A purchasing group of public rehabilitation hospitals needs a battery-driven knee-assist exoskeleton for gait training. Its patients can stand and balance but tire quickly, because their knees are weak in walking and in rising from a chair. They wear it over trousers, and one therapist fits it to several people a day. It must not hinder the hips in walking or sitting down. In a fault, or when someone strikes the emergency stop, both knees must swing free. Soft parts that touch the wearer must come off for washing. Hospital workshops will service it with ordinary hand tools.

The group tenders for 100 sets a year and aims at 12,000 euros a set.

| Need | Target or limit |
|---|---|
| Wearers | 1.60 to 1.90 m tall; hip to knee 370 to 440 mm |
| Girths and width | waist 820 to 1,000 mm; thigh 420 to 540 mm; hips 340 to 380 mm wide |
| Knee torque, each leg | 5 N m continuous, 15 N m peak |
| Knee speed, lightly loaded | at least 500 degrees/s |
| Knee travel | straight to at least 100 degrees; never driven past straight |
| Hip freedom | 20 degrees back, 100 forward, 20 outward, 10 inward |
| Running time | 2 h at a mean 25 W |
| Mass | at most 5.5 kg |
| Projection from the back and from the side of the knee | at most 75 mm |
| Backward fall | 2 kN on a flat floor must not crush the battery |
| Weather | rain and sweat, IP22 |
| Safety | IEC 60601-1 and IEC 80601-2-78 |

---

**What the knee torque does to the wearer**

1. **Load cases.** I size for 16.8 N m at the knee, a little over the peak asked. Taken at a strap 276 mm below the knee, that is 16.8 / 0.276 = 61 N on the calf. If that strap takes it all, a straight leg frame balances between the strap, a band 141.5 mm above the knee and the hip pivot. At the shortest setting, 360 mm, the hip then gets 61 × (276 + 141.5) / (360 - 141.5) = 117 N.

2. **Drive the knees only.** Driven hips would steady the trunk as well. But a second motor and its output bearings weigh 0.29 kg a joint, so two add 0.59 kg before any housing. On a set of about 5.1 kg that breaks the 5.5 kg limit, and it adds to the price. The hips are plain pivots.

3. **No foot part.** A foot frame would carry the weight to the floor, but it needs an ankle joint and shoe sizes. I leave it out, so the wearer carries the whole mass, most of it at the waist and knees.

**A drive thin enough for a chair with arms**

4. **Ratio.** The motor gives 0.5 N m rated, 1.4 N m peak and 1,800 rpm at 21.6 V. At 80% efficiency, 15 N m needs a ratio of at least 13.4. A speed of 500 degrees/s (83 rpm) allows at most 21.6. I take 15, near the low end, so that the unpowered knee can be driven backward.

5. **Gear.** One planetary stage of 15 to 1 inside a 64 mm ring needs a sun of 64 / 14 = 4.6 mm, too small for a hollow shaft. Two stages add length. A cycloidal gear does it in one: two 4 mm discs of 15 lobes, half a turn apart, inside sixteen 4 mm pins. The motor lies on the same axis. From knee pad to bezel the knee measures 13.2 + 54.6 = 67.8 mm.

6. **Bearings.** The calf force acts about 81 mm inside the inner output bearing, and the pair stands 19.5 mm apart. The outer one sees 61 × 81 / 19.5 = 254 N and the inner 315 N, against a 6.1 kN rating.

7. **Heat and angle.** The stator is bonded into an aluminium cap that is open to the air. A rod through the hollow shaft carries a magnet to the encoder, so no wire crosses the knee.

8. **Never past straight.** The output arm lands on the ends of a 5 mm aluminium plate at 0 and 120 degrees. At a lever of about 30 mm, peak torque gives 560 N. Rubber pads stand 0.8 mm proud and only soften the landing, so their wear doesn't move the stop. A closed drum keeps fingers out.

**One frame for many bodies**

9. **Thigh.** A 40 × 10 × 1.5 mm tube slides in a milled channel. A flat bar of the same section area would have about a twelfth of its twisting stiffness. Eleven holes set 360 to 460 mm. At the longest setting 61 mm of tube is still in the channel.

10. **Waist.** A soft belt alone would let the hip pivots roll under 117 N. Two 4 mm bows therefore run from a lumbar plate to the hips. Rows of holes set the hip pads 330 to 390 mm apart in steps of 20, and the pivots fore and aft over 40 mm. At the widest setting the bow bends at its outer screws. At 3 mm it would see 117 N × 138 mm / 46.5 mm³ = 347 MPa, before twist; at 4 mm it sees 347 × (3/4)² = 195 MPa. 6061-T6 yields at about 240 MPa, which leaves little for twist, so the bows are 7075-T6, which yields at about 500. The lumbar plate is 6061-T6. At 4 mm it would see 117 × 158 / 77.9 = 237 MPa at its inner screws, right at its yield, so it is 6 mm thick and sees 237 × (4/6)² = 105 MPa there. Beside its window only 30 mm of height is left, and both legs pushing together give up to 117 × 218 / 180 = 142 MPa.

11. **Hips.** Flexion runs from -30 to 120 degrees on a 12 mm pin. The side swing, 25 out and 15 in, turns on an 8 mm pin 40 mm lower.

12. **Cuffs.** Rolled aluminium shells carry the torque, with foam liners on hook and loop tape. The shin shell floats 8 mm each way on a ball rail, because the knee's axis never quite matches the wearer's.

**Energy, falls and stopping**

13. **Battery.** The run needs 25 × 2 = 50 Wh. Six 18650 cells hold 6 × 3.6 × 3 = 65 Wh; five hold 54 Wh, which leaves little for ageing. They sit at the back, where the pack reaches 70 mm from the wearer. The lid's bulkheads stand between pairs of cells, on pillars over the lumbar plate, to lead a fall round them.

14. **Braking.** When full cells refuse returned energy, a resistor on the lumbar plate takes it above 26 V. A 50 °C cut-out in its lead needs no electronics.

15. **Emergency stop.** It sits on the front of the right hip, within sight and reach. One contact opens the enable line of both motor drivers; the other turns the power off. With the gates merely off, one shorted driver transistor would still brake its motor. So each motor lead passes a further transistor on the driver board, which opens with the enable line. The main board opens that line too when a driver reports a fault. Releasing the stop restarts neither knee.

16. **Cables.** One harness a leg runs along the belt, over the hip pivot and in waves inside the thigh tube, which pay out with the setting.

**Making 100 sets**

- No moulds: at 100 sets the tooling would weigh on the price. Covers, pack and cell holders are sintered PA12. Most cover walls are 1.4 to 1.5 mm, and each cover is open on one side.
- Hip plates, bows, lumbar plate, output arms, shank links and stop plates: laser-cut aluminium, then drilled or milled. Bows and cuff shells are rolled.
- Knuckles, upper links and ring housings: milled 7075-T6; the first two have reliefs where square parts enter corners.
- Motor caps and carriers: turned, with the bearing seats finished on the lathe, then milled.
- Cycloid discs: milled from 450 HB plate. Eccentric shafts, output pins and rollers: turned, hardened and ground.
- Hip plate, ring housing and shank link each serve both sides, with holes for both hands.
- Belt, straps, liners and gaskets: cut from sheet or webbing; belt and liners are formed hot.
- Bought: motors, bearings, dowels, rails, cells, protection board, buckles, switches and screws.

**Assembly and service**

1. Join bows, lumbar plate and fitted-out pack case.
2. Build the hip pivots, screw them to the bows and hang the thigh links.
3. Build each drive from the ring housing outward: carrier, pins, shaft with discs, ring pins, second carrier half, rotor, shim, cap.
4. Add the inner cover, stop plate, arm and guard, then bolt the drive to its tube.
5. Fit driver boards, outer covers, shin slides, shells, straps and liners.
6. Close the battery lid, hang the frame on the belt by four straps, and fit wings and hip covers.

Liners and pads peel off for washing. The belt follows once hip covers and wings are off and its four frame straps are unscrewed.

**Check against the brief**

- Height and hip to knee: met, 360 to 460 mm.
- Waist 790 to 1,020, thigh 400 to 560, hips 330 to 390 mm: met.
- Fitting several people a day: missed. The screws for hip width and depth lie behind the belt, too slow for several patients a day; a way to undo them from outside has to be worked out.
- Torque: 0.5 × 15 × 0.8 = 6 N m and 1.4 × 15 × 0.8 = 16.8 N m; to be tested, as the efficiency is assumed. Both knees at peak draw 2 × 12 = 24 A through a 20 A protection board; its trip current has to be checked first, and a larger board fitted if it would cut out.
- Speed: 720 degrees/s at 21.6 V and 600 at 18 V; met by calculation.
- Knee travel: met, 0 to 120 degrees with metal stops. From about 100 the thigh and calf straps meet and flatten.
- Hip freedom: met, 30 degrees back, 120 forward, 25 out and 15 in. Beyond about 110 degrees of flexion the inward swing shrinks at one end of the depth setting.
- Running time: 65 Wh against 50, but only from cells at 25.2 V. The charger stops at 24.6 V, so the 2 h aren't shown until the energy held there, new and aged, is measured.
- Mass: the pieces add up to about 5.1 kg, which meets 5.5; to be weighed.
- Projection: met, 70 mm at the back and 67.8 mm at the knee.
- Fall, IP22 and both safety standards: to be tested.
- Knees free after a fault or a stop: the drives have no brake and can be turned backward, and the transistors in the motor leads keep a shorted driver from braking its motor; to be tested.
- Washing: met for liners and pads, and for the belt and thigh straps with tools, two screws a thigh strap. The calf straps' hook tabs, 3 mm thick with their webbing, would just fill a 3 mm slot, so the shell's slots are 4 mm wide; drawing them out is to be tested.
- Hand tools: met for covers, main and driver boards, battery and cuffs. Missed inside the drive, whose pressed and bonded parts need a press: either those joints change, or the buyer agrees to exchange whole drives, which unbolt with hex keys. That question is still to be put.
- Price: not costed; quotes for 100 sets have to be set against the 12,000 euros before we offer. Undriven hips, mould-free processes and pieces shared by both sides serve it.

Weak spots: the frame flexes most at its widest setting, and needs a fatigue sum for the bows' screw holes, then a load test there; up to 40 mm of braided harness shows on a deep pelvis, and a sliding cover has to close that gap; the brake resistor is for short bursts only, and once it cuts out on full cells a patient sitting down loses the knees' braking. Lasting braking is therefore missed, and the resistor and its cooling have to be sized for repeated sitting-down.

**Before a patient leans on this frame**

The model that follows has neither a brake resistor sized for repeated sitting-down nor hip settings that can be undone from outside. The resistor holds up its release for trials. The hip settings hold up its release for delivery, and so does the open question of how hospitals repair the drives.

design.py (build123d, millimetres) builds the pieces and their assembly, and ends with product, the parts list, where each made piece names the folder of its shop programs. Its other words: bodies: what moves as one, the first standing still; joins: how the copies of a body hold; joints: a tree, each at 0 in the pose drawn; flexible: thin and springy; stops: copies that meet at the end of a range; couples: gears, screws, belts and cables; springs: their two ends; order: each copy with the way it comes from, and how far; show: about six seconds of the product at work; stands: false if it is held, hung or bolted down; mounted: what a wall, door or bench holds; bends: pressed aside as the other moves; yearly: how many are made in a year; spec: the ratings, loads, sizes and flows of such a product; drives: what moves each axis; harnesses: wires and cables with their ends, holds and runs, cut to length. Part 1 of 4:

FILE: design.py
"""Knee-assist exoskeleton: waist belt with battery pack, passive hips, telescoping thigh links and two cycloidal knee drives."""
import math
from collections import defaultdict

from build123d import *

# The wearer faces -x. Hip and leg pieces are drawn with Y up the limb and Z outward; X points backward on the left leg.

HIP_HEIGHT, PELVIS_LEAN = 712, 8
HAND = {"left": 1, "right": -1}
HIP_POSE, KNEE_POSE = {"left": -7, "right": 21}, {"left": 31, "right": 17}
HIP_RANGE, SWING_RANGE, KNEE_RANGE = (-30, 120), (-15, 25), (0, 120)
THIGH, THIGH_RANGE, THIGH_STEP = 410, (360, 460), 10  # hip to knee, for wearers of 1.55 to 2 m
SHIN_FLOAT = 8  # each way

# ---- Fits and screws
LEAD, RELIEF = 0.4, 5  # lead-in chamfers, and the holes that clear a milled corner
REAM_STOCK, REAM_RUN, DOWEL_NOSE = 0.2, 0.6, 0.25  # a blind hole is drilled so much smaller and deeper than it is reamed; a dowel's nose seats on that step
PRESS, TIGHT, SLIP, BOND = 0.03, 0.02, 0.03, 0.05  # on diameter; tight: dowels, and half of it for bearing rings
PRINT_PLAY = 0.3  # a side, where a printed piece slides
# Screws in metal threads go in with medium-strength threadlocker.
PITCH = {2: 0.4, 2.5: 0.45, 3: 0.5, 4: 0.7, 5: 0.8}
CLEAR = {2: 2.2, 2.5: 2.9, 3: 3.4, 4: 4.5, 5: 5.5}
SINK = 2.24  # ISO 10642 head, in diameters
INSERT_L = {2.5: 4, 4: 6}
WALL = 1.5  # printed covers
CABLE_D, TRUNK_D = 4.8, 5.5  # leg harness, and the right one where the stop's wires run with it
FRAME_TAPE_T, PAD_TAPE_T, HOOK_T, COIN_D = 2.5, 1, 1.5, 35  # hook and loop: heavy and thin tape when closed, a strap's hook tab, a pad's coin

# ---- Waist belt, drawn about the hip axis with z up
WAIST_HALF, WAIST_FRONT, WAIST_SIDE = 170, 90, 20  # half width, front, half the flat at the hip
BACK_R, FLANK_R, BELT_END = 58, 55, 60  # the ends stand apart, so the straps set girths of 790 to 1020
BELT_Z, BELT_H, PAD_H = 72, 82, 86
PAD_T, BELT_T, BELT_CORNER, BOW_CORNER = 8, 1.5, 14, 6
BOW_H, BOW_T, BOW_END, BOW_ROW, BOW_HOLES = 40, 4, 33, 12, range(40, 91, 10)
BOW_TIP, DEPTH_HOLES = -59, range(-52, 13, 8)  # the holes set the hip pivot 78 to 118 ahead of the back pad
LUMBAR_W, LUMBAR_H, LUMBAR_T, LUMBAR_FORK = 176, 76, 6, (44, 11)
LUMBAR_FLANK, LUMBAR_WINDOW = [(52, BOW_H / 2), (30, LUMBAR_H / 2)], [(37, 6), (15, 23)]  # corners of one quarter
WIDTH_SCREWS = [(side * x, y) for side in (-1, 1) for x in (60, 80) for y in (-BOW_ROW, BOW_ROW)]
CLINCH = {4: (5.4, 7.9, 2)}  # self-clinching nuts: shank, body, its height
BELT_OUT = PAD_T + BELT_T
BOW_IN = BELT_OUT + FRAME_TAPE_T
BOW_OUT = BOW_IN + BOW_T
SIDE = WAIST_HALF + BOW_OUT  # from the wearer's middle to Z = 0 of a leg
BACK = WAIST_SIDE + BACK_R + BOW_OUT + LUMBAR_T
WEB_W, WEB_T, WEB_GAP = 38, 1.5, 0.05  # loop-faced webbing, and the nap between two layers of it
WAIST_BAR_Y, WAIST_BAR_R, WAIST_BAR_PITCH, WAIST_BUCKLE_SHIFT = 25.5, 2, 8, 13.5  # the ladder lock in each half of the buckle
WAIST_SEAM, WAIST_TAIL = (35, 92), 85  # from the belt's end: the box stitch, set back so that the ends can close under the buckle, and the tail's tip
KEEPER_X, KEEPER_W, KEEPER_T, KEEPER_FOOT = 58, 15, 0.8, 10
FRAME_STRAP_W, FRAME_STRAP_LAP, FRAME_STRAP_IN, FRAME_SLOT = 20, 26, 7, (22, 2.5)
FRAME_STRAP_ANGLE, FRAME_STRAP_Y, FRAME_TAPE_ARC = 11, 102, 68  # the front strap's degrees round the belt's corner, the rear one's place on the back, the tape between them
STRAP_SCREW_L, STRAP_HEAD, STRAP_HEAD_T, STRAP_BARREL, STRAP_NUT_L = 4, 10, 1.5, 5, 4.5  # M4 binding screws

# ---- Pack, drawn on the lumbar plate with Z rearward
PACK_ROWS = [(0, 172, 82, 18), (8, 177, 86, 20), (16, 180, 88, 21), (24, 180, 88, 21), (32, 177, 87, 21), (39, 171, 84, 20), (45, 161, 79, 18), (48, 148, 72, 15)]  # Z, width, height, corner
PACK_D, PACK_SEAM, PACK_SEAT = PACK_ROWS[-1][0], 30, 44.5
PACK_SCREWS = [(x, y) for x in (-30, 30) for y in (-25, 25)]
LID_SCREWS = [(x, y) for x in (-82, 82) for y in (-21, 21)]
ROOF_T, BULKHEAD_T, HAUNCH_T, PILLAR_W, PILLAR_Y = 2.5, 2.4, 5, 9, (34.6, 39.6)  # they lead a fall on the back round cells and boards
MAIN_W, MAIN_H, MAIN_Z, BOARD_T = 96, 68, 9, 1.6
MAIN_SCREWS = [(x, y) for x in (-43.5, 43.5) for y in (-30, 30)]
PORT_Y, PORT_Z, PORT_X, PORT_CLIP, PORT_PEG = -3, 14.5, PACK_ROWS[2][1] / 2, 76, 43.3
GROMMET_HOLE, GROMMET_D, GROMMET_T, GASKET_T, GASKET_GAP = 16, 21, 1.5, 1, 0.7
BRAKE_AT, BRAKE_W, BRAKE_L, BRAKE_TAB, BRAKE_LEG = (-52, 25.5), 10, 13, 1.3, 17  # TO-220 resistor: its hole, width, and from the hole to the ends of body and legs
CUTOUT_AT, BRAKE_SEAT, LUG_T, LUG_L = (-42.5, 22.5), 33, 0.3, 9  # the cut-out's hole, the top of their seat on the plate, and the thermistor's ring lug
BUTTON_X, BUTTON_Z, BUTTON_D, SOCKET_D, PANEL_T = 67, 17, 16, 12, 8
CELL_D, CELL_BAY, CELL_L, CELL_PITCH, CELLS, CELL_Z = 18.4, 18.7, 65, 19, 6, 34.5
CELL_CAN = CELL_L - 1.2
PAIR_PITCH = 43  # the cells lie in pairs, with a bulkhead between
PAIR_X, BULKHEAD_X = (-PAIR_PITCH, 0, PAIR_PITCH), (-PAIR_PITCH / 2, PAIR_PITCH / 2)
CELL_X = [x + side * CELL_PITCH / 2 for x in PAIR_X for side in (-1, 1)]
HOLDER_Y, HOLDER_W, HOLDER_H, HOLDER_SILL, HOLDER_EAR, HOLDER_EAR_Z = 18, 8, 21, 5, 68, (3, 5.5)
GUARD_W, GUARD_H, GUARD_PARTS = 114, 60, 1.8  # protection board
BARRIER_W, BARRIER_H, BARRIER_T = 68, 56, 0.25
STRIP_T, STRIP_W, STRIP_R, TONGUE_W, TONGUE_L = 0.3, 8, 0.6, 6, 8
TONGUE_Z, CELL_LINK_L = HOLDER_H / 2 + BOARD_T, PAIR_PITCH - CELL_PITCH + STRIP_W

# ---- Hip
HIP_PLATE_T, HIP_PLATE_W, HIP_PLATE_TOP = 6, 40, 92
HIP_SCREWS = [(x, BELT_Z + y) for x in (-12, 12) for y in (-BOW_ROW, BOW_ROW)]
HIP_COVER_SCREWS = [(0, 40), (0, 86)]
AXLE_D, AXLE_BORE, AXLE_FLANGE, AXLE_FLANGE_T, AXLE_SCREW_R, AXLE_WASHER_T = 12, 8, 32, 2, 12, 1
CIRCLIP_GROOVE, CIRCLIP_T = 11.5, 1  # DIN 471
PIN_D, PIN_BORE, PIN_HEAD, PIN_HEAD_T, CLIP_GROOVE, CLIP_T = 8, 4.5, 12, 1.5, 6, 0.7  # DIN 6799
HIP_BUSH, SWING_BUSH, BUSH_T = (AXLE_D, 14, 7, 20), (PIN_D, 10, 5.5, 15), 1  # bore, outside, length, flange
LINK_Z, LINK_T = HIP_PLATE_T + BUSH_T, 14
LINK_TOP, SWING_Z, SWING_Y = LINK_Z + LINK_T, LINK_Z + LINK_T / 2, -40
KNUCKLE_R, KNUCKLE_T, KNUCKLE_FOOT, LUG_W, LUG_ROOT = 22, 13, -32, 24, -26  # the hub is longer than its two bushes, so both seat on their flanges
KNUCKLE_HUB, KNUCKLE_RIM_T, KNUCKLE_RIM_Y = 22, 6.5, -6
HIP_STOP_R, HIP_STOP_D, HIP_STOP_DEPTH, DOWEL_D = 15, 6, 4, 4
HIP_MID, HIP_HALF = sum(HIP_RANGE) / 2, (HIP_RANGE[1] - HIP_RANGE[0]) / 2
FORK_FLOOR, FORK_W = 7.5, LUG_W + 2 * BUSH_T + 0.2
HIP_WASHER_Z = LINK_Z + KNUCKLE_T + BUSH_T
HIP_CLIP_Z = HIP_WASHER_Z + AXLE_WASHER_T + 0.1
HIP_SHIELD = [(0, 0, 28), (20, 74, 40), (-22, 84, 30)]  # circles of the cover's outline
HIP_ROOF, HIP_ROUND, HIP_SKIRT, HIP_CAP_D, HIP_CAP_H, HIP_HAUNCH_D = 32.5, 10, -16, 50, 2.5, 35
LINK_ROOM = KNUCKLE_R + 5.3  # half the cover's opening for the thigh link
WING_D, WING_H, WING_HOLD, WING_END = 26, 72, 45, 103  # it ends so far from the middle of the back, and clears the pack's grommet at the narrowest hip width
WING_SCREWS, WING_GRIP, WING_SEAM = [(41, BOW_ROW), (80, -BOW_ROW)], 3, 0.6  # degrees round the corner, and row
HIP_HOLD, HIP_HOLD_WAY = (23, 35, 23), (0.57, 0.8, -0.15)
HIP_SLACK = [(50, 73, 11), (34, 96, 14), (19, 98, 22), (16, 82, 25), (31, 56, 22)]  # loops of the harness and the stop's wires, which pay out as the hip is set forward
STOP_SLACK, STOP_HOLD, STOP_WIRES_D = [(48, 62, 9), (30, 50, 10), (8, 54, 11), (4, 70, 12), (17, 71, 15), (13, 61, 23)], (0, 62, 24), 2.1
HIP_PAD_T, HIP_PAD_RIM, HIP_PAD_Z = 8, 8, -AXLE_FLANGE_T - PAD_TAPE_T
HALT_R, HALT_ANGLE, HALT_Z, HALT_PANEL = 32, 135, 17, 2  # the emergency stop's seat, on the cover's front lobe

# ---- Thigh link
UPPER_W, UPPER_HEAD, UPPER_END = 47, -60, -221
LOWER_W, LOWER_T, LOWER_WALL, LOWER_Z, LOWER_Y = 40, 10, 1.5, 9.5, (86, THIGH_RANGE[0] + UPPER_HEAD)  # rectangular tube
LOWER_TOP, SLIDE_PLAY = LOWER_Z + LOWER_T, 0.15  # a side
CHANNEL_W, CHANNEL_FLOOR, CHANNEL_Z = LOWER_W + 2 * SLIDE_PLAY, LOWER_Z - SLIDE_PLAY, LOWER_Z + LOWER_T / 2
GIB_W, GIB_Y, GIB_Z, GIB_T = 51, -168, LOWER_TOP + SLIDE_PLAY, 3
GIB_TOP, LOCK_Y = GIB_Z + GIB_T, -195
GIB_SCREWS = [(x, LOCK_Y + y) for x in (-22.6, 22.6) for y in (-21, 0, 21)]
SLEEVE_SCREWS, TURRET_SCREWS = [(-17, -53), (17, -53)], [(0, LOCK_Y - 9), (0, LOCK_Y + 9)]
SLEEVE_ROWS = [(-38, 52, 29.5), (-95, 52.5, 28), (-150, 54, 27.5), (-185, 54.5, 27.5), (UPPER_END - 1.5, 54.5, 27.5)]  # Y, width, crown
SLEEVE_EAVE, SLEEVE_WALL, SLEEVE_RIBS, SLEEVE_RIB_T = 25, 1.4, range(-10, 11, 5), 1
LINK_SCREWS = [(x, y) for x in (-13, 13) for y in (93, 115)]
LINK_DOWELS, DOWEL_DEPTH = [(-13, 104), (13, 104)], 5.5
ROOF_END, NOTCH_W, NOTCH_L, BUNG_Y, BUNG_T, SEAL_Y, SEAL_GAP, SEAL_T = 128, 16, 24, 133, 3, (131, 137), 1.5, 2.4
THROAT = (0, UPPER_HEAD - NOTCH_L + 5, CHANNEL_Z)
WAVE_CRESTS, WAVE_Y, WAVE_PITCH, WAVE_SWAY = 5, BUNG_Y + 168, 36, 14  # the harness's slack lies from side to side in the tube, and leaves both clamps straight
DRAINS, DRAIN_D = [(-15, 139), (15, 139)], 3
LIMIT_AT = (14, THIGH_RANGE[1] + GIB_Y + DOWEL_D / 2)
LOCK_D, LOCK_HOLE_D, LOCK_NOSE, LOCK_COLLAR, LOCK_SEAT, LOCK_L, LOCK_LIFT = 5, 5.6, 4.8, 9, 1, 9.4, 2.3
TURRET_D, TURRET_SEAT, KNOB_D, KNOB_Z, KNOB_T = 11, GIB_TOP + 3.2, 24, 6.2, 2.1
SPRING_OD, SPRING_WIRE, SPRING_FREE, SPRING_L = 7, 0.6, 9.5, 6.5

# ---- Knee drive, drawn about the knee axis
LOBES, RING_R, RING_PIN_L, THROW, LOBE_PLAY = 15, 32, 12, 1.2, 0.03
RING_PINS = LOBES + 1
BIG, MID, SMALL = (50, 65, 7), (17, 26, 5), (12, 21, 5)  # bearings: bore, outside, width
BIG_Z, MID_Z, SMALL_Z = (2, 21.5), (10, 15.5), (4.8, 20.7)
SHAFT_D, ECCENTRIC_D, JOURNAL = (size[0] + TIGHT / 2 for size in (SMALL, MID, BIG))  # k5: inner rings are pressed on first
SMALL_SEAT, BIG_SEAT = SMALL[1] + 0.02, BIG[1] + 0.02  # H7: outer rings slide in, so no press goes through the balls
SHAFT_FLOAT, SHIM, SHIM_T, END_PLAY = 0.4, (61.4, 64.8), 0.3, 0.03  # the outer shaft bearing floats; the output pair's shim is picked from 0.1 to 0.8 to leave this play
DISC_T, DISC_SEAT, DISC_FLOOR, DISC_FOOT, DISC_COLLAR, DISC_LIP = 4, MID[1] - TIGHT / 2, -0.5, -1.2, 28.5, 24
HOUSING_R, HOUSING_TOP, FLANGE_R, FLANGE_T, LIP_T = 37, 27, 41.5, 2, 1.5
LIP_D, SHOULDER_D, RING_BORE, GROOVE_D, GROOVE_Z = 50.6, 61, 65.6, 4.02, 8.3
PILOT_D, SEAL_D, SEAL_H, SEAL_CORD = 69, 70.6, 1.3, 1
SEAL_LEAD, SEAL_LEAD_ANGLE, SEAL_EDGE_R = 0.8, 20, 0.2  # the O-ring's lead-in to ISO 3601-2, with both edges rounded; the ring goes in greased
SEAL_MOUTH, SEAL_TOP = SEAL_D + 2 * SEAL_LEAD * math.tan(math.radians(SEAL_LEAD_ANGLE)), HOUSING_TOP - SEAL_LEAD
SEAL_FLOOR, SEAL_COLLAR = SEAL_TOP - SEAL_H, SEAL_D - 0.2  # a collar on the cap keeps the ring under the lead-in
CAP_SCREW_R, CAP_TAP, LOBE_R = 38, 6.5, 3.5
TAIL_W, TAIL_END, TAIL_WINDOW, RIB_Y, RIB_W, RIB_TOP = 38, 129, (44, 78), 76, 8, 21
CUFF_PADS, CUFF_PAD_W = (84, 124), 10
CUFF_SCREWS, TAIL_SCREWS = [(x, y) for x in (-13, 13) for y in CUFF_PADS], [(-16, 56), (16, 56)]
STOP_R, STOP_T, STOP_BORE, STOP_WAIST, STOP_PAD_D, STOP_PAD_T, STOP_PAD_Y, STOP_PAD_PROUD = 37.3, 5, 52, 66, 6, 4, 24.5, 0.8
DRUM_R, DRUM_GAP, DRUM_SCREW_R, DRUM_HUB_T = 43.6, 0.5, 19.5, 2.2  # stop guard
CAP_D, CAP_FOOT, CAP_FLANGE, CAP_FLOOR, DRIVE_T = 64, 21.7, 30.3, 50.5, 52
MOTOR_D, MOTOR_STACK, MOTOR_COIL, MOTOR_BORE, MOTOR_GAP, MOTOR_RIM, ROTOR_BORE, MOTOR_Z = 60, 10, 4.5, 43, 0.6, 1.8, 33, 34
COIL_ROOM, WINDOW_W, WINDOW_Z, WINDOW_R, WEEP_D = 58, 30, 44.5, 2.2, 2
PHASE_LEAD_X, PHASE_PITCH, HEAT_LEAD_X, HEAT_PITCH, FLAT_CABLE_Z = 9, 2.2, -10, 1.2, CAP_FLOOR - 1.2  # where the leads pass the window
BEZEL_BORE, BEZEL_T, CAP_GASKET_T, CAP_GASKET_GAP = 57, 1.2, 2, 1.4
ENCODER_D, ENCODER_T, ENCODER_Z, ENCODER_POST, ENCODER_TAP = 32, 1, 47, 6, 2.6
ENCODER_SCREWS = [(-12.5, 0), (12.5, 0)]
ENCODER_PINS = ["+3V3", "GND", "SIN", "COS", "TEMP", "MISO", "SCK", "CS_KNEE"]
CARRIER_IN, CARRIER_OUT, CARRIER_RIM, RELIEF_D = SMALL_Z[0] + SMALL[2], SMALL_Z[1], 53, 18
POST_R, POST_D, POST_SEAT, POSTS, ROLLER_D, POST_HEAD_Z = 20.5, 6, 3, 6, 8, 25.5
RING_POCKET_R, RING_POCKET_D, RING_POCKET_Z = 18, 9, 23.2
POST_L, ROLLER_L = CARRIER_OUT - CARRIER_IN + 2 * POST_SEAT, CARRIER_OUT - CARRIER_IN - 0.4
OUTPUT_R, OUTPUT_PILOT, OUTPUT_PILOT_H = 16, 24, 3  # output flange: six M4 on a 32 circle
SHAFT_BORE, SHAFT_END_D, COLLAR_D, HUB_Z, SHAFT_TOP = 7.2, 10, 19.6, 29.5, 39
MAGNET_Z, MAGNET_T, MAGNET_D, POLE_RING = 41.5, 2.5, 5, (15, 21)
ROD_D, ROD_END_D, ROD_SEAT = 6.5, 11, 3  # before the rod goes in, an anvil reaches the shaft through its seat and takes the hub's press
RECESS_D, RECESS = 32, 0.9  # in each carrier half, for a disc's collar
# Z, radius round the knee, half width above it, upper end, its corner
KNEE_ROWS = [(0, 43.6, 41, 133, 29), (8, 44, 43, 136, 31), (16, 44.2, 44, 137, 32), (24, 44.2, 44.5, 137, 33), (32, 43.8, 44, 136, 33), (39, 42.5, 42.5, 133, 32), (45, 40, 40, 128, 30), (49.5, 37, 36, 122, 27), (52, 33.6, 30, 113, 23)]
KNEE_SEAM, PANEL_INSET, PANEL_SEAM, PANEL_SEAM_DEPTH = 21, 1.5, 1, 0.3
DIMPLE_Y, DIMPLE_Z, DIMPLE_L, DIMPLE_W, DIMPLE_FLOOR = 48, 27, 20, 5, 43.6  # the shallow oblong in each flank
KNEE_SCREWS = [(-38, 31), (38, 31), (-29, 119), (29, 119)]
DRIVER_W, DRIVER_H, DRIVER_Y, DRIVER_Z, DRIVER_PEG, PHASE_X = 76, 58, 70, 22.5, 24.3, 19
DRIVER_SCREWS = [(x, y) for x in (-34, 34) for y in (-25, 25)]

# ---- Shank
ARM_Z, ARM_T, ARM_W, ARM_HUB, ARM_END = -1, 5, 36, 24, -70
ARM_WINDOW_W, ARM_WINDOW_Y = 16, (-41, -23)
LAP_SCREWS = [(x, y) for x in (-9, 9) for y in (-50, -63)]
RAIL_W, RAIL_T, RAIL_L, RAIL_Y, RAIL_SINK, RAIL_BED = 9, 6.5, 74, -96, 3.5, 0.8  # miniature ball rail, size 9
CARRIAGE_W, CARRIAGE_L, CARRIAGE_H, CARRIAGE_Y = 20, 28.9, 10, (RAIL_Y - 14.5, RAIL_Y + 14.5)
RAIL_SCREWS, CARRIAGE_SCREWS = [(0, RAIL_Y + y) for y in (-30, -10, 10, 30)], [(x, y) for x in (-7.5, 7.5) for y in (-5, 5)]
SHANK_Z, SHANK_Y, SHANK_NECK, SHANK_W = ARM_Z - 2 * ARM_T, (RAIL_Y - RAIL_L / 2, -43), -93, 16
RAIL_Z, FLOAT_PIN_X, FLOAT_PIN_Y = SHANK_Z + RAIL_BED, 14, -86
BOSS_Y, BOSS_D, BOSS_T, BOSS_RING = -106, 52, 2, 32
BOSS_SCREWS = [(0, BOSS_Y - 10), (0, BOSS_Y + 10)]
KNEE_PAD_D, KNEE_PAD_T, DRUM_Z = 80, 4, ARM_Z - ARM_T - DRUM_HUB_T  # on the stop guard's face

# ---- Cuffs, drawn with z up and y toward the limb. Lengths round the limb run rearward along the shell's inner face, from the link's middle.
# A shell's form: front radius, the degrees it turns before the buckle's flat, the link's flat ahead and behind, rear radius, the degrees it turns before it runs out straight
SHIN_FORM, SHIN_T, SHIN_LINER_T = (53, 138, 11, 50, 53, 90), 2.5, 3
SHIN_Z = RAIL_Z - CARRIAGE_H - SHIN_T
SHIN_BANDS = [(-305, -247, -167, 16), (-247, -136, -142, -48), (-136, -71, -167, 39)]  # from z, to z, from length, to length
SHIN_LINER_BANDS = [(-309, -236, -171, 5), (-236, -147, -152, -34), (-147, -67, -171, 28)]
SHIN_WINDOWS = [(z, z + 50, -115, -80) for z in (-292, -232, -172)]  # they keep the metal off the shin bone's crest
SHIN_GUSSETS = [(SHIN_BANDS[1][3], SHIN_BANDS[1][1], 30)]  # length, z and radius of the corner that the knee's torque runs round, within the liner's outline
CUFF_FORM, CUFF_T, CUFF_LINER_T = (40, 45, 22, 22, 68, 75), 3, 6  # thighs of 400 to 560 round bear on the straight run-out, short of its tip
CUFF_BANDS = [(66, 121, -81, 21), (121, 162, -21, 138)]  # the lower one ends at the link, a finger's width and more from the shin shell at full bend
CUFF_LINER_BANDS = [(58, 117, -85, 30), (117, 168, -32, 147)]
CUFF_WINDOWS = [(79, 108, -48, -26)]
CUFF_ANCHOR_ROW, CUFF_ANCHOR_END, CUFF_EASE = 10, -12, 25  # the thigh strap's two screws, its end beyond them, and its curve off the shell
SHIN_TAPE, CUFF_TAPE, TAPE_W = (-125, -25), (35, 125), 20
SHELL_CORNER, WINDOW_CORNER, LINER_CORNER = 12, 10, 9
EYE_BAR, EYE_SLOT, BAR_D, BUCKLE_L, BUCKLE_W, BUCKLE_BAR, BUCKLE_SCREW = 6, 4, 5, 26, 44, (22, 5), 15
TAIL_ANGLE, THIGH_SLIDER_ANGLE = 30, 22  # from straight behind the limb: where a strap's hook tab begins, and where the thigh's slider misses the calf's
# shell's form and thickness, its band, the circle of the limb, the hook tab's length
STRAPS = {"Upper calf strap": (SHIN_FORM, SHIN_T, SHIN_BANDS[2], (11, 58, 56), 45),
          "Lower calf strap": (SHIN_FORM, SHIN_T, SHIN_BANDS[0], (-3, 59, 51), 40),
          "Thigh strap": (CUFF_FORM, CUFF_T, CUFF_BANDS[0], (0, 75, 70), 55)}


# ---------------------------------------------------------------- Sketching helpers
def polar(r, angle, about=(0, 0)):
    return about[0] + r * math.cos(math.radians(angle)), about[1] + r * math.sin(math.radians(angle))


def circle_of(r, count, start=0):
    return [polar(r, start + k * 360 / count) for k in range(count)]


def tangents(stations, out=0.0):
    """The straights (start, end, heading) of a band led round circles (x, y, r; r < 0 turns right), moved out to its right."""
    straights = []
    for a, b in zip(stations, stations[1:]):
        heading = math.degrees(math.atan2(b[1] - a[1], b[0] - a[0]) - math.asin((b[2] - a[2]) / math.dist(a[:2], b[:2])))
        straights.append((polar(a[2] + out, heading - 90, a), polar(b[2] + out, heading - 90, b), heading))
    return straights


def course(stations, out=0.0):
    straights, path = tangents(stations, out), []
    for k, (start, end, heading) in enumerate(straights):
        path.append(Edge.make_line(start, end))
        if k + 1 < len(straights):
            path.append(Edge.make_tangent_arc(end, polar(1, heading), straights[k + 1][0]))
    return path


def band(stations, inner, outer):
    """The section of a belt or strap."""
    a, b = course(stations, inner), course(stations, outer)
    return Face(Wire([*a, Edge.make_line(a[-1] @ 1, b[-1] @ 1), *b[::-1], Edge.make_line(b[0] @ 0, a[0] @ 0)]))


def hull(circles, out=0.0, z=0.0):
    """The outline round circles given counter-clockwise."""
    return Face(Wire(course([*circles, *circles[:2]], out)[:-1])).moved(Pos(0, 0, z))


def off_circle(circle, angle, length):
    """A band's end, on the tangent that leaves a circle at that angle."""
    return *polar(length, angle + 90, polar(abs(circle[2]), angle, circle)), 0


def four_quarters(corners):
    """An outline that is symmetric both ways, from the corners of its first quarter."""
    half = [*corners, *[(-x, y) for x, y in corners[::-1]]]
    return [*half, *[(-x, -y) for x, y in half]]


def half_section(points):
    """A turned piece's outline from (diameter, z)."""
    return Face(Wire.make_polygon([(d / 2, 0, z) for d, z in points]))


def tube_outline(bore, outside, length, edge):
    """Outside and inside of a sleeve with broken edges, both from z = 0 up."""
    return [(outside - 2 * edge, 0), (outside, edge), (outside, length - edge), (outside - 2 * edge, length)], [(bore, 0), (bore, length)]


def turned(outside, inside=None):
    """Revolves a piece from its outside and its bore, both given from the lower end up."""
    revolve(half_section(outside + (inside or [(0, outside[0][1]), (0, outside[-1][1])])[::-1]), Axis.Z)


def posts(spots, d, z0, z1, mode=Mode.ADD):
    with Locations(*[(x, y, (z0 + z1) / 2) for x, y in spots]):
        Cylinder(d / 2, abs(z1 - z0), mode=mode)


def holes(spots, d, z0, z1):
    posts(spots, d, z0, z1, Mode.SUBTRACT)


def sinks(spots, d, mouth, z, way):
    """90 degree countersinks from mouth at z down to d; way is the sign of Z into the piece."""
    deep = (mouth - d) / 2
    with Locations(*[(x, y, z + way * deep / 2) for x, y in spots]):
        Cone(*(mouth / 2, d / 2)[::way], deep, mode=Mode.SUBTRACT)


def seats(spots, d, mouth, floor):
    """Bores with a lead-in at the mouth."""
    holes(spots, d, mouth, floor)
    sinks(spots, d, d + 2 * LEAD, mouth, 1 if floor > mouth else -1)


def blind_threads(spots, d, mouth, end):
    """Tapped holes, drilled two pitches deeper."""
    holes(spots, d, mouth, end)
    holes(spots, d - PITCH[d], mouth, end + math.copysign(2 * PITCH[d], end - mouth))


def slab(width, y0, y1, z0, z1, corner=0.0, x=0.0, mode=Mode.ADD):
    with BuildSketch(Plane.XY.offset(z0), mode=Mode.PRIVATE) as plan:
        with Locations((x, (y0 + y1) / 2)):
            RectangleRounded(width, abs(y1 - y0), corner) if corner else Rectangle(width, abs(y1 - y0))
    extrude(plan.sketch, z1 - z0, mode=mode)


def cable_clip(at, along, foot, reach, d=CABLE_D):
    """A slit ring on a web, which snaps round the leg harness; foot points to the wall that carries it."""
    with Locations(Plane(origin=at, z_dir=along, x_dir=Vector(along).cross(Vector(foot)).cross(Vector(along))).location):
        Cylinder(d / 2 + 1.3, 6)
        Box(reach, d, 6, align=(Align.MIN, Align.CENTER, Align.CENTER))
        Cylinder(d / 2, 6, mode=Mode.SUBTRACT)
        Box(d, d / 2, 6, align=(Align.MAX, Align.CENTER, Align.CENTER), mode=Mode.SUBTRACT)


def mirrored(piece):
    with BuildPart() as other:
        add(piece)
        mirror(about=Plane.YZ, mode=Mode.REPLACE)
    return other.part


AXIS = [(0, 0)]
CAP_SCREWS, POST_SPOTS, OUTPUT_SCREWS = circle_of(CAP_SCREW_R, 6), circle_of(POST_R, POSTS), circle_of(OUTPUT_R, 6, 30)
RING_SPOTS, RING_POCKETS, DRUM_SCREWS = circle_of(RING_R, RING_PINS), circle_of(RING_POCKET_R, POSTS, 180 / POSTS), circle_of(DRUM_SCREW_R, 3)
# The stop plate is drawn with the middle of the arm's swing along -Y, and turned so for each hand
STOP_TURN = {hand: hand * sum(KNEE_RANGE) / 2 for hand in (1, -1)}
STOP_SCREWS, STOP_DOWELS = (30, 90, 150), (45, 135)  # degrees round the knee
HIP_STOPS = {hand: polar(HIP_STOP_R, 90 - hand * HIP_MID) for hand in (1, -1)}
AXLE_SCREWS = circle_of(AXLE_SCREW_R, 3, 90)
LOCK_HOLES = [(0, LOCK_Y + length) for length in range(THIGH_RANGE[0], THIGH_RANGE[1] + 1, THIGH_STEP)]


def stop_spots(angles, turns=(0,)):
    return [polar(STOP_R, angle) for angle in sorted({angle + turn for angle in angles for turn in turns})]


# ---------------------------------------------------------------- Waist belt and frame
LEFT_WAIST = [(-WAIST_FRONT, -BELT_END, 0), (-WAIST_SIDE, FLANK_R - WAIST_HALF, FLANK_R), (WAIST_SIDE, BACK_R - WAIST_HALF, BACK_R)]
WAIST = LEFT_WAIST + [(x, -y, r) for x, y, r in LEFT_WAIST[::-1]]
BOW = [(BOW_TIP, -WAIST_HALF, 0), WAIST[2], (WAIST_SIDE + BACK_R, -BOW_END, 0)]
BELT_TIP, BELT_FLANK, BELT_HEADING = tangents(WAIST, BELT_OUT)[0]
WAIST_STRAP_SEAT = Pos(*BELT_TIP) * Rot(0, 0, BELT_HEADING) * Rot(180, 0, 0)  # x along the belt from its end, y outward
WAIST_BAR_OUT = WEB_T + WAIST_BAR_R
WAIST_REACH = (polar(WAIST_BAR_OUT, BELT_HEADING - 90, BELT_TIP)[1] + WAIST_BAR_Y) / math.sin(math.radians(BELT_HEADING))
WAIST_BUCKLE_X = (WAIST_STRAP_SEAT * Pos(-WAIST_REACH, WAIST_BAR_OUT)).position.X


def round_corner(angle, side=-1):
    """A frame on the belt's inner face, so many degrees round a rear corner from the hip, with x outward."""
    return Pos(WAIST_SIDE, side * (WAIST_HALF - BACK_R)) * Rot(0, 0, side * (90 - angle)) * Pos(BACK_R, 0)


FRAME_STRAP_SEATS = [seat for side in (-1, 1) for seat in (round_corner(FRAME_STRAP_ANGLE, side), Pos(WAIST_SIDE + BACK_R, side * FRAME_STRAP_Y))]
FRAME_SLOTS = [seat * Pos(PAD_T + BELT_T / 2, 0, row * (BOW_H + WEB_T) / 2) for seat in FRAME_STRAP_SEATS for row in (-1, 1)]
WING_THREADS = [round_corner(angle) * Pos(BOW_OUT, 0, side * row) * Rot(0, 90, 0) for angle, row in WING_SCREWS for side in (-1, 1)]


def waist_layer(stations, inner, thickness, height, corner):
    with BuildPart() as layer:
        extrude(band(stations, inner, inner + thickness), height / 2, both=True)
        straights = tangents(stations, inner + thickness / 2)
        tips = straights[0][0], straights[-1][1]
        fillet([e for e in layer.edges() if any(math.dist(tuple(e.center())[:2], tip) < 0.01 for tip in tips)], corner)
    return layer.part


def make_waist_pad():
    return waist_layer(WAIST, 0, PAD_T, PAD_H, BELT_CORNER)


def make_waist_belt():  # the slots for the frame straps are bound like buttonholes
    blank = waist_layer(WAIST, PAD_T, BELT_T, BELT_H, BELT_CORNER)
    with BuildPart() as belt:
        add(blank)
        with BuildSketch(*[Plane(slot * Plane.YZ.location) for slot in FRAME_SLOTS]):
            SlotOverall(*FRAME_SLOT)
        extrude(amount=2 * BELT_T, both=True, mode=Mode.SUBTRACT)
    return belt.part


def frame_strap_course():
    """Through the belt's two slots and round the bow, where its ends lap."""
    r, under = 1.5 * WEB_T, BOW_OUT + STRAP_HEAD_T + WEB_T / 2
    y, over = (BOW_H + WEB_T) / 2 - r, under + WEB_T + WEB_GAP
    return [(under, -FRAME_STRAP_LAP / 2, 0), (under - r, y, r), (FRAME_STRAP_IN + r, y, r), (FRAME_STRAP_IN + r, -y, r), (over - r, -y, r), (over, FRAME_STRAP_LAP / 2, 0)]


def make_frame_strap():  # four of them hang the frame on the belt; the tape only keeps it from creeping along
    with BuildPart() as strap:
        extrude(band(frame_strap_course(), -WEB_T / 2, WEB_T / 2), FRAME_STRAP_W / 2, both=True)
        with Locations(Plane.YZ.offset(BOW_OUT).location):
            holes(AXIS, STRAP_BARREL, 0, STRAP_HEAD_T + 2 * WEB_T)
    return strap.part


def make_hip_bow():  # carries a hip plate round from the lumbar plate; turned over, it is the right one
    blank = waist_layer(BOW, BOW_IN, BOW_T, BOW_H, BOW_CORNER)
    with BuildPart() as bow:
        add(blank)
        for row in (-BOW_ROW, BOW_ROW):
            with Locations(Plane.XZ.offset(SIDE).location):
                holes([(x, row) for x in DEPTH_HOLES], CLEAR[4], -BOW_T, 0)
            with Locations(Plane.YZ.offset(BACK - LUMBAR_T).location):
                holes([(-x, row) for x in BOW_HOLES], CLEAR[4], -BOW_T, 0)
        with Locations(*WING_THREADS):
            holes(AXIS, 3, -BOW_T - 1, 1)
    return bow.part


def make_lumbar_plate():  # stiffer than the bows that it joins; it backs the pack's pillars, and is the brake resistor's heat sink
    with BuildPart() as plate:
        with BuildSketch():
            Polygon(*four_quarters([(LUMBAR_W / 2, BOW_H / 2), *LUMBAR_FLANK]), align=None)
            Rectangle(BRAKE_LEG - BRAKE_AT[0], BRAKE_SEAT, align=(Align.MAX, Align.MIN))
            Polygon(*four_quarters(LUMBAR_WINDOW), align=None, mode=Mode.SUBTRACT)
            with Locations((-LUMBAR_W / 2, 0), (LUMBAR_W / 2, 0)):
                Rectangle(*LUMBAR_FORK, mode=Mode.SUBTRACT)
            fillet(vertices(), 5)
        extrude(amount=-LUMBAR_T)
        holes(PACK_SCREWS, CLEAR[4], -LUMBAR_T, 0)
        holes(WIDTH_SCREWS, CLINCH[4][0], -LUMBAR_T, 0)
        holes([BRAKE_AT, CUTOUT_AT], 3, -LUMBAR_T, 0)
    return plate.part


def waist_strap_course():
    """From the seam on the belt round the buckle's locking bar, and out under its end bar, where the strap's own pull nips the tail at any length."""
    flank, tail = (math.dist(BELT_TIP, BELT_FLANK), -FLANK_R - BELT_OUT, FLANK_R + BELT_OUT + WEB_T / 2), 1.5 * WEB_T + WEB_GAP
    bar = -WAIST_REACH, WAIST_BAR_OUT, -WAIST_BAR_R - WEB_T / 2
    x, y = polar(WAIST_BAR_PITCH, 90 + BELT_HEADING, bar)
    return [off_circle(flank, 90 - math.degrees((WAIST_SEAM[1] - 3 - flank[0]) / flank[2]), -3), flank, bar, (x, y, y - tail), (WAIST_TAIL, tail, 0)]


def make_waist_strap():
    with BuildPart() as strap:
        extrude(band(waist_strap_course(), -WEB_T / 2, WEB_T / 2), WEB_W / 2, both=True)
    return strap.part


def make_hip_pad():
    with BuildPart() as pad:
        extrude(hull(HIP_SHIELD, HIP_PAD_RIM), HIP_PAD_T / 2, both=True)
        split(bisect_by=Plane.XZ.offset(PAD_H / 2 - BELT_Z))
    return pad.part


# ---------------------------------------------------------------- Pack
def pack_body(wall=0.0):
    with BuildPart() as body:
        for z, width, height, corner in PACK_ROWS:
            with BuildSketch(Plane.XY.offset(wall + z * (1 - 2 * wall / PACK_D))):
                RectangleRounded(width - 2 * wall, height - 2 * wall, corner - wall)
        loft()
    return body.part


def seam_lip(body, seam):
    """The lip inside a case's rim that locates its lid."""
    with BuildPart() as lip:
        rim, clear, inner = (section(body(wall), Plane.XY.offset(seam), mode=Mode.PRIVATE).face() for wall in (WALL / 2, WALL + 0.7, WALL + 1.9))
        extrude(rim, 2, dir=(0, 0, -1))
        extrude(clear, 1.5, dir=(0, 0, 1))
        extrude(inner, 2, both=True, mode=Mode.SUBTRACT)
    return lip.part


PANELS = {"power": (Location((BUTTON_X, PACK_SEAT, BUTTON_Z), (-90, 0, 0)), BUTTON_D),
          "charge": (Location((BUTTON_X, -PACK_SEAT, BUTTON_Z), (90, 0, 0)), SOCKET_D)}
PORTS = {hand: Location((-hand * PORT_X, PORT_Y, PORT_Z), (0, -hand * 90, 0)) for hand in (1, -1)}
PORT_CABLE = {1: CABLE_D, -1: TRUNK_D}
BRAKE_SPOT, CUTOUT_SPOT, LUG_SPOT = Pos(*BRAKE_AT) * Rot(0, 0, 90), Pos(*CUTOUT_AT) * Rot(0, 0, 180), Pos(*BRAKE_AT, BRAKE_TAB) * Rot(0, 0, 180)


def make_pack_case():
    skin, room, half, lip = pack_body(), pack_body(WALL), pack_body(WALL / 3), seam_lip(pack_body, PACK_SEAM)
    with BuildPart() as pillars:  # under the lid's bulkheads
        for x in BULKHEAD_X:
            for side in (-1, 1):
                slab(PILLAR_W, side * PILLAR_Y[0], side * PACK_SEAT, 1, PACK_SEAM, x=x)
        add(half, mode=Mode.INTERSECT)
    with BuildPart() as case:
        add(skin)
        add(room, mode=Mode.SUBTRACT)
        split(bisect_by=Plane.XY.offset(PACK_SEAM), keep=Keep.BOTTOM)
        add(lip)
        add(pillars.part)
        holes(LID_SCREWS, 8.6, PACK_SEAM, PACK_SEAM + 2)
        posts(LID_SCREWS, 7.5, 1, PACK_SEAM)
        holes(LID_SCREWS, 3.5, PACK_SEAM, PACK_SEAM - 7)
        posts(PACK_SCREWS, 10, 1, MAIN_Z - 2)
        holes(PACK_SCREWS, 5, 0, MAIN_Z)
        posts(MAIN_SCREWS, 6.5, 1, MAIN_Z)
        holes(MAIN_SCREWS, 3.5, MAIN_Z, MAIN_Z - 6)
        for seat, d in PANELS.values():
            with Locations(seat):
                Cylinder(d / 2 + 2.5, PANEL_T, align=(Align.CENTER, Align.CENTER, Align.MAX))
                Cylinder(d / 2 + 0.15, 2 * PANEL_T, mode=Mode.SUBTRACT)
        for hand, port in PORTS.items():  # the leg plug passes before its grommet is snapped in
            with Locations(port):
                posts(AXIS, GROMMET_D + 3.5, -4.5, 0)
                holes(AXIS, GROMMET_D + 0.5, -6, -GROMMET_T)
                holes(AXIS, GROMMET_HOLE, -GROMMET_T, 0)
                holes(AXIS, GROMMET_D + 3.5, 0, 1)
            cable_clip((-hand * PORT_CLIP, PORT_Y, PORT_Z), (1, 0, 0), (0, 0, -1), PORT_Z - 1, PORT_CABLE[hand])
        posts(WIDTH_SCREWS, CLINCH[4][1] + 3.1, 1, 4.8)  # blisters over the frame's nuts
        holes(WIDTH_SCREWS, CLINCH[4][1] + 0.7, 0, 3.6)
        with BuildSketch():  # resistor, cut-out and thermistor lie on the plate
            with Locations(BRAKE_SPOT * Pos(0, -3.5), CUTOUT_SPOT * Pos(0, -3.5)):
                Rectangle(BRAKE_W + 2.4, BRAKE_L + 4, align=(Align.CENTER, Align.MIN))
            with Locations(CUTOUT_SPOT):  # its legs pass as the case is set down
                Rectangle(7, BRAKE_LEG + 0.5, align=(Align.CENTER, Align.MIN))
            with Locations((BRAKE_AT[0] - 2, BRAKE_AT[1])):
                Rectangle(BRAKE_W, LUG_L + 0.5, align=(Align.MIN, Align.MAX))
        extrude(amount=WALL, mode=Mode.SUBTRACT)
        with Locations(Location((0, -PACK_SEAT, BUTTON_Z), (90, 0, 0))):  # underneath: drains, which also let the sounder be heard
            holes([(x, 0) for x in range(-15, 16, 5)], 2.4, -4, 0)
    return case.part


HOLDER_SCREWS = [(x, y) for x in (-HOLDER_EAR, HOLDER_EAR) for y in (-HOLDER_Y, HOLDER_Y)]
LID_GRIP = 3.5


def make_pack_lid():
    skin, room, half = pack_body(), pack_body(WALL), pack_body(WALL / 2)
    with BuildPart() as bosses:
        for x in BULKHEAD_X:
            slab(BULKHEAD_T, -PILLAR_Y[1], PILLAR_Y[1], PACK_SEAM, PACK_D, x=x)
            for side in (-1, 1):  # its haunches, and its feet, which step over the case's lip into the wall
                slab(HAUNCH_T, side * (HOLDER_Y + HOLDER_W), side * PILLAR_Y[0], PACK_SEAM, PACK_D, x=x)
                slab(PILLAR_W, side * PILLAR_Y[0], side * PILLAR_Y[1], PACK_SEAM, PACK_D, x=x)
                slab(PILLAR_W, side * PILLAR_Y[0], side * PACK_SEAT, PACK_SEAM + 2, PACK_D, x=x)
        with BuildSketch(Plane.YZ):  # the cell links pass here
            with Locations((-(CELL_L + STRIP_T) / 2, PACK_SEAM)):
                SlotOverall(2 * (CELL_Z - PACK_SEAM) + STRIP_W + 2, 2, rotation=90)
        extrude(amount=PAIR_PITCH, both=True, mode=Mode.SUBTRACT)
        slab(2 * PORT_X, -PACK_SEAT, PACK_SEAT, PACK_D - ROOF_T, PACK_D)
        posts(LID_SCREWS, 8, PACK_SEAM, PACK_D)
        add(half, mode=Mode.INTERSECT)
    with BuildPart() as lid:
        add(skin)
        add(room, mode=Mode.SUBTRACT)
        split(bisect_by=Plane.XY.offset(PACK_SEAM + GASKET_GAP))
        add(bosses.part)
        holes(LID_SCREWS, CLEAR[2.5], PACK_SEAM, PACK_D)
        holes(LID_SCREWS, 5.2, PACK_SEAM + LID_GRIP, PACK_D)
        posts(HOLDER_SCREWS, 7.5, CELL_Z + HOLDER_EAR_Z[1], PACK_D - 1)
        holes(HOLDER_SCREWS, 3.5, CELL_Z + HOLDER_EAR_Z[1], PACK_D - ROOF_T)
    return lid.part


def make_lid_gasket():  # closed-cell foam, as cut: the lid squeezes it by 30%
    outer, inner = (section(pack_body(wall), Plane.XY.offset(PACK_SEAM)).face() for wall in (0, WALL + 0.6))
    with BuildPart() as gasket:
        extrude(outer, GASKET_T, dir=(0, 0, 1))
        extrude(inner, GASKET_T, both=True, mode=Mode.SUBTRACT)
    return gasket.part


def make_cell_holder():
    with BuildPart() as holder:
        with BuildSketch(Plane.XZ):
            with Locations((0, (HOLDER_SILL - HOLDER_H) / 2)):
                Rectangle(2 * PAIR_PITCH, HOLDER_SILL)
            with Locations(*[(side * (HOLDER_EAR - 2), sum(HOLDER_EAR_Z) / 2) for side in (-1, 1)]):
                Rectangle(12, HOLDER_EAR_Z[1] - HOLDER_EAR_Z[0])
            with Locations(*[(x, 0) for x in PAIR_X]):
                SlotCenterToCenter(CELL_PITCH, HOLDER_H)
                Rectangle(CELL_PITCH, 6, mode=Mode.SUBTRACT)
            with Locations(*[(x, 0) for x in CELL_X]):
                Circle(CELL_BAY / 2, mode=Mode.SUBTRACT)
        extrude(amount=HOLDER_W / 2, both=True)
        holes([(-HOLDER_EAR, 0), (HOLDER_EAR, 0)], CLEAR[2.5], *HOLDER_EAR_Z)
    return holder.part


def cell_strip(length):
    """A nickel-plated strip on the cells' ends, with a tongue folded onto the protection board."""
    with BuildPart() as strip:
        extrude(Plane.YZ * band(STRIP_COURSE, -STRIP_T / 2, STRIP_T / 2), TONGUE_W / 2, both=True)
        Box(length, STRIP_T, STRIP_W, align=(Align.CENTER, Align.MIN, Align.CENTER))
    return strip.part


STRIP_COURSE = [(STRIP_T / 2, STRIP_W / 2, 0), (-STRIP_R, STRIP_R - TONGUE_Z, -STRIP_R - STRIP_T / 2), (-TONGUE_L, -TONGUE_Z - STRIP_T / 2, 0)]


def make_cell_link():
    return cell_strip(CELL_LINK_L)


def make_cell_end_tab():
    return cell_strip(STRIP_W)

# ---------------------------------------------------------------- Hip
def make_hip_plate():  # one plate for both sides, so it has both holes for the stop pin
    with BuildPart() as plate:
        with BuildSketch():
            Rectangle(HIP_PLATE_W, HIP_PLATE_TOP, align=(Align.CENTER, Align.MIN))
            fillet(vertices().group_by(Axis.Y)[-1], 8)
            Circle(HIP_PLATE_W / 2)
            with Locations((0, 62.5)):
                RectangleRounded(13, 36, 4, mode=Mode.SUBTRACT)
            with Locations((0, BELT_Z), (0, 50)):
                RectangleRounded(28, 11, 4, mode=Mode.SUBTRACT)
            with Locations((0, 27)):
                RectangleRounded(26, 17, 6, mode=Mode.SUBTRACT)
        extrude(amount=HIP_PLATE_T)
        seats(AXIS, AXLE_D, 0, HIP_PLATE_T)
        seats(HIP_STOPS.values(), HIP_STOP_D - TIGHT, 0, HIP_PLATE_T)
        holes(HIP_SCREWS, 4, 0, HIP_PLATE_T)
        holes(HIP_COVER_SCREWS + AXLE_SCREWS, 3, 0, HIP_PLATE_T)
    return plate.part


def pin_end(d, floor, groove, width):
    """A journal's end, with the groove for its clip."""
    top = groove + width
    return [(d, groove), (floor, groove), (floor, top), (d, top), (d, top + 1.2 - LEAD), (d - 2 * LEAD, top + 1.2)]


SWING_CLIP_Z = PIN_HEAD_T + UPPER_W + 0.1
HIP_PIN = [(AXLE_FLANGE - 2 * LEAD, -AXLE_FLANGE_T), (AXLE_FLANGE, LEAD - AXLE_FLANGE_T), (AXLE_FLANGE, 0), (AXLE_D + PRESS, 0), (AXLE_D + PRESS, HIP_PLATE_T - LEAD), (AXLE_D - SLIP, HIP_PLATE_T - 0.1),
           *pin_end(AXLE_D - SLIP, CIRCLIP_GROOVE, HIP_CLIP_Z, CIRCLIP_T + 0.1)]
SWING_PIN = [(PIN_HEAD - 2 * LEAD, 0), (PIN_HEAD, LEAD), (PIN_HEAD, PIN_HEAD_T), (PIN_D - SLIP, PIN_HEAD_T), *pin_end(PIN_D - SLIP, CLIP_GROOVE, SWING_CLIP_Z, CLIP_T + 0.05)]


def make_hip_pin():  # pressed into the hip plate, and screwed to it by a flange that takes the leg's tilt
    with BuildPart() as pin:
        turned(HIP_PIN)
        holes(AXIS, AXLE_BORE, -AXLE_FLANGE_T, HIP_ROOF)
        holes(AXLE_SCREWS, CLEAR[3], -AXLE_FLANGE_T, 0)
        sinks(AXLE_SCREWS, CLEAR[3], 3 * SINK, -AXLE_FLANGE_T, 1)
    return pin.part


def make_swing_pin():
    with BuildPart() as pin:
        turned(SWING_PIN)
        holes(AXIS, PIN_BORE, 0, SWING_PIN[-1][1])
    return pin.part


def lug_flat(swing):
    """The flat (Y, Z) that the fork's floor meets at the end of the side swing."""
    a, face = math.radians(swing), math.copysign(LINK_T / 2, swing)
    return [(SWING_Y - FORK_FLOOR * math.cos(a), SWING_Z + FORK_FLOOR * math.sin(a)), (SWING_Y - (FORK_FLOOR - face * math.sin(a)) / math.cos(a), SWING_Z + face)]


SWING_AXIS = Location((0, SWING_Y, SWING_Z), (0, 90, 0))
KNUCKLE_POCKET = KNUCKLE_T - 2.5
LUG_RELIEFS = [(side * (LUG_W + RELIEF) / 2, KNUCKLE_FOOT) for side in (-1, 1)]
FORK_RELIEFS = [(side * (FORK_W - RELIEF) / 2, SWING_Y - FORK_FLOOR) for side in (-1, 1)]


def make_hip_knuckle():
    with BuildPart() as knuckle:
        with BuildSketch(Plane.XY.offset(LINK_Z)):
            Rectangle(2 * KNUCKLE_R, -KNUCKLE_FOOT, align=(Align.CENTER, Align.MAX))
            fillet(vertices().group_by(Axis.Y)[0], 4)
            Circle(KNUCKLE_R)
        extrude(amount=KNUCKLE_T)
        with BuildSketch(Plane.XY.offset(LINK_Z + KNUCKLE_RIM_T)) as rim:  # the rim only carries the stop groove
            with Locations((0, KNUCKLE_RIM_Y)):
                Rectangle(3 * KNUCKLE_R, 2 * KNUCKLE_R, align=(Align.CENTER, Align.MIN))
            Circle(KNUCKLE_HUB / 2, mode=Mode.SUBTRACT)
            fillet([v for v in rim.vertices() if abs(v.X) < KNUCKLE_HUB and v.Y < -1], 5.5)
        extrude(amount=KNUCKLE_T, mode=Mode.SUBTRACT)
        with BuildSketch(Plane.YZ):
            Polygon((LUG_ROOT, LINK_Z), (LUG_ROOT, LINK_TOP), *lug_flat(SWING_RANGE[1])[::-1], *lug_flat(SWING_RANGE[0]), align=None)
        extrude(amount=LUG_W / 2, both=True)
        holes(LUG_RELIEFS, RELIEF, LINK_Z, LINK_TOP)  # corner reliefs
        seats(AXIS, HIP_BUSH[1], LINK_Z, LINK_TOP)
        sinks(AXIS, HIP_BUSH[1], HIP_BUSH[1] + 2 * LEAD, LINK_Z + KNUCKLE_T, -1)
        with Locations(SWING_AXIS):
            for side in (-1, 1):
                seats(AXIS, SWING_BUSH[1], side * LUG_W / 2, 0)
        with BuildSketch(Plane.XY.offset(LINK_Z)):  # the stop pin's groove
            sweep_half = HIP_HALF - math.degrees(0.3 / HIP_STOP_R)
            SlotArc(Edge.make_circle(HIP_STOP_R, start_angle=90 - sweep_half, end_angle=90 + sweep_half), HIP_STOP_D + 0.6)
        extrude(amount=HIP_STOP_DEPTH, dir=(0, 0, 1), mode=Mode.SUBTRACT)
        slab(36, -26, -10.5, LINK_Z, LINK_Z + KNUCKLE_POCKET, 4, mode=Mode.SUBTRACT)
    return knuckle.part


def hip_body(wall=0.0):
    """The bulge over the hip."""
    with BuildPart() as body:
        extrude(hull(HIP_SHIELD, -wall, HIP_SKIRT - wall), HIP_ROOF - HIP_SKIRT, dir=(0, 0, 1))
        fillet(body.edges().group_by(Axis.Z)[-1], HIP_ROUND - wall)
    return body.part


def wing_body(wall=0.0):
    """The wing that leads the harness along the belt to the pack."""
    with BuildPart() as body:
        corner = Axis((WAIST_SIDE, 0, -BACK_R - BOW_OUT), (0, 1, 0))
        with BuildSketch(Plane.YZ.offset(WAIST_SIDE), mode=Mode.PRIVATE) as wing:
            with Locations((BELT_Z, BELT_OUT - BOW_OUT)):
                Ellipse(WING_H / 2 - wall, WING_D + BOW_OUT - BELT_OUT - wall)
        revolve(wing.sketch.face().rotate(corner, 3), corner, 87)
        extrude(wing.sketch.face().rotate(corner, 90), WAIST_HALF - BACK_R - WING_END, dir=(0, 0, -1))
    return body.part


WAIST_PLANE = Plane((0, BELT_Z, -SIDE), (1, 0, 0), (0, 1, 0))


def wing_seats(hand=1):
    """Where the wing's screws go into the bow, with Z outward."""
    return [Pos(hand * WAIST_SIDE, BELT_Z + row, -BACK_R - BOW_OUT) * Rot(0, hand * angle, 0) * Pos(0, 0, BACK_R + BOW_OUT) for angle, row in WING_SCREWS]


def under_wing(angle, hand=1):
    """A place on the harness's way round the belt's corner."""
    x, z = polar(BACK_R + BOW_OUT + PORT_Z, angle, (WAIST_SIDE, -BACK_R - BOW_OUT))
    return hand * x, BELT_Z + PORT_Y, z


def halt_seat(hand):
    (x, y), (nx, ny) = polar(HALT_R, HALT_ANGLE, HIP_SHIELD[2]), polar(1, HALT_ANGLE)
    return Plane((hand * x, y, HALT_Z), (0, 0, 1), (hand * nx, ny, 0)).location


def belt_wing(cable):
    """It stays on the bow when the hip is set forward."""
    skin, room, half = wing_body(), wing_body(WALL), wing_body(WALL / 2)
    with BuildPart() as bosses:
        with Locations(*wing_seats()):
            posts(AXIS, 8.5, 0, WING_D)
        add(half, mode=Mode.INTERSECT)
    with BuildPart() as wing:
        add(skin)
        add(room, mode=Mode.SUBTRACT)
        extrude(WAIST_PLANE * hull(WAIST[1:5], BELT_OUT + PRINT_PLAY), BELT_Z, both=True, mode=Mode.SUBTRACT)
        extrude(hull(HIP_SHIELD, WING_SEAM), HIP_ROOF, both=True, mode=Mode.SUBTRACT)
        cable_clip(under_wing(WING_HOLD), (1, 0, -1), (1, 0, 1), WING_D - PORT_Z - 1, cable)
        add(bosses.part)
        with Locations(*wing_seats()):
            holes(AXIS, CLEAR[3], 0, WING_D)
            holes(AXIS, 6.2, WING_GRIP, WING_D)
    return wing.part


def make_left_belt_wing():
    return belt_wing(CABLE_D)


def make_right_belt_wing():
    return mirrored(belt_wing(TRUNK_D))


def make_left_hip_cover():  # it goes fore and aft with the hip plate
    skin, room, duct = hip_body(), hip_body(WALL), wing_body(WALL)
    with BuildPart() as cover:
        add(skin)
        add(room, mode=Mode.SUBTRACT)
        extrude(WAIST_PLANE * hull(WAIST[1:5], BELT_OUT + PRINT_PLAY), BELT_Z, both=True, mode=Mode.SUBTRACT)
        slab(100, 0, 2 * BELT_Z, 2 * HIP_SKIRT, BELT_OUT - BOW_OUT + 2 * PRINT_PLAY, x=50 - WAIST_SIDE, mode=Mode.SUBTRACT)
        slab(300, BELT_Z - BOW_H / 2 - PRINT_PLAY, BELT_Z + BOW_H / 2 + PRINT_PLAY, 2 * HIP_SKIRT, PRINT_PLAY, mode=Mode.SUBTRACT)  # the bow runs through
        add(duct, mode=Mode.SUBTRACT)
        slab(300, -50, BELT_Z - PAD_H / 2 + 0.5, -100, HIP_PAD_Z + 0.3, mode=Mode.SUBTRACT)  # stands on the hip pad
        reach = [(0, 0, 0.1), (*polar(150, -90 - HIP_RANGE[1]), 0.1), (*polar(150, -90 - HIP_MID), 0.1), (*polar(150, -90 - HIP_RANGE[0]), 0.1)]
        extrude(hull(reach, LINK_ROOM, HIP_SKIRT), HIP_ROOF - HIP_SKIRT - WALL - 0.3, dir=(0, 0, 1), mode=Mode.SUBTRACT)  # the thigh link swings here
        raised = [(*polar(-UPPER_HEAD, -90 - HIP_RANGE[1]), 0.1), reach[1]]
        extrude(hull(raised, LINK_ROOM, HIP_ROOF - 2 * WALL), 2 * WALL, dir=(0, 0, 1), mode=Mode.SUBTRACT)  # a scallop in the roof lets the fully raised thigh swing outward
        posts(AXIS, HIP_CAP_D, HIP_ROOF - WALL - 0.3, HIP_ROOF + HIP_CAP_H)
        fillet(cover.edges().group_by(Axis.Z)[-1], 2)
        holes(AXIS, HIP_CAP_D - 3 * WALL, HIP_ROOF - 2 * WALL, HIP_ROOF + HIP_CAP_H - WALL)
        posts(HIP_COVER_SCREWS, 9, HIP_PLATE_T, HIP_ROOF - 1)
        with Locations((*HIP_COVER_SCREWS[0], HIP_ROOF - 1)):  # a haunch takes a knock on the cap into the post
            Cone(6, HIP_HAUNCH_D / 2, 2 * WALL, align=(Align.CENTER, Align.CENTER, Align.MAX))
        holes(HIP_COVER_SCREWS, CLEAR[3], HIP_PLATE_T, HIP_ROOF)
        holes(HIP_COVER_SCREWS, 6.2, HIP_PLATE_T + 3, HIP_ROOF)
        cable_clip(HIP_HOLD, HIP_HOLD_WAY, (0, 0, 1), HIP_ROOF - HIP_HOLD[2] - 1.2)
    return cover.part


def make_right_hip_cover():  # carries the emergency stop, where the wearer sees it and a palm strikes it
    plain = make_left_hip_cover()
    with BuildPart() as cover:
        add(plain)
        with Locations(halt_seat(1)):
            posts(AXIS, HALT_COLLAR + 4.5, -9, 0)
            holes(AXIS, HALT_COLLAR + 1, -12, -HALT_PANEL)
            holes(AXIS, HALT_D + 0.3, -HALT_PANEL, 0)
        cable_clip(STOP_HOLD, (1, 0, 0), (0, 0, 1), HIP_ROOF - STOP_HOLD[2] - 1.2, STOP_WIRES_D)
    return mirrored(cover.part)


# ---------------------------------------------------------------- Thigh link
SLEEVE_TAP, GIB_TAP, SLEEVE_SEAT, HEAD_POCKET, BACK_POCKET = 7, 6, LINK_TOP + 2, 11, 1.1
CHANNEL_RELIEFS = [(side * (CHANNEL_W - RELIEF) / 2, UPPER_HEAD) for side in (-1, 1)]
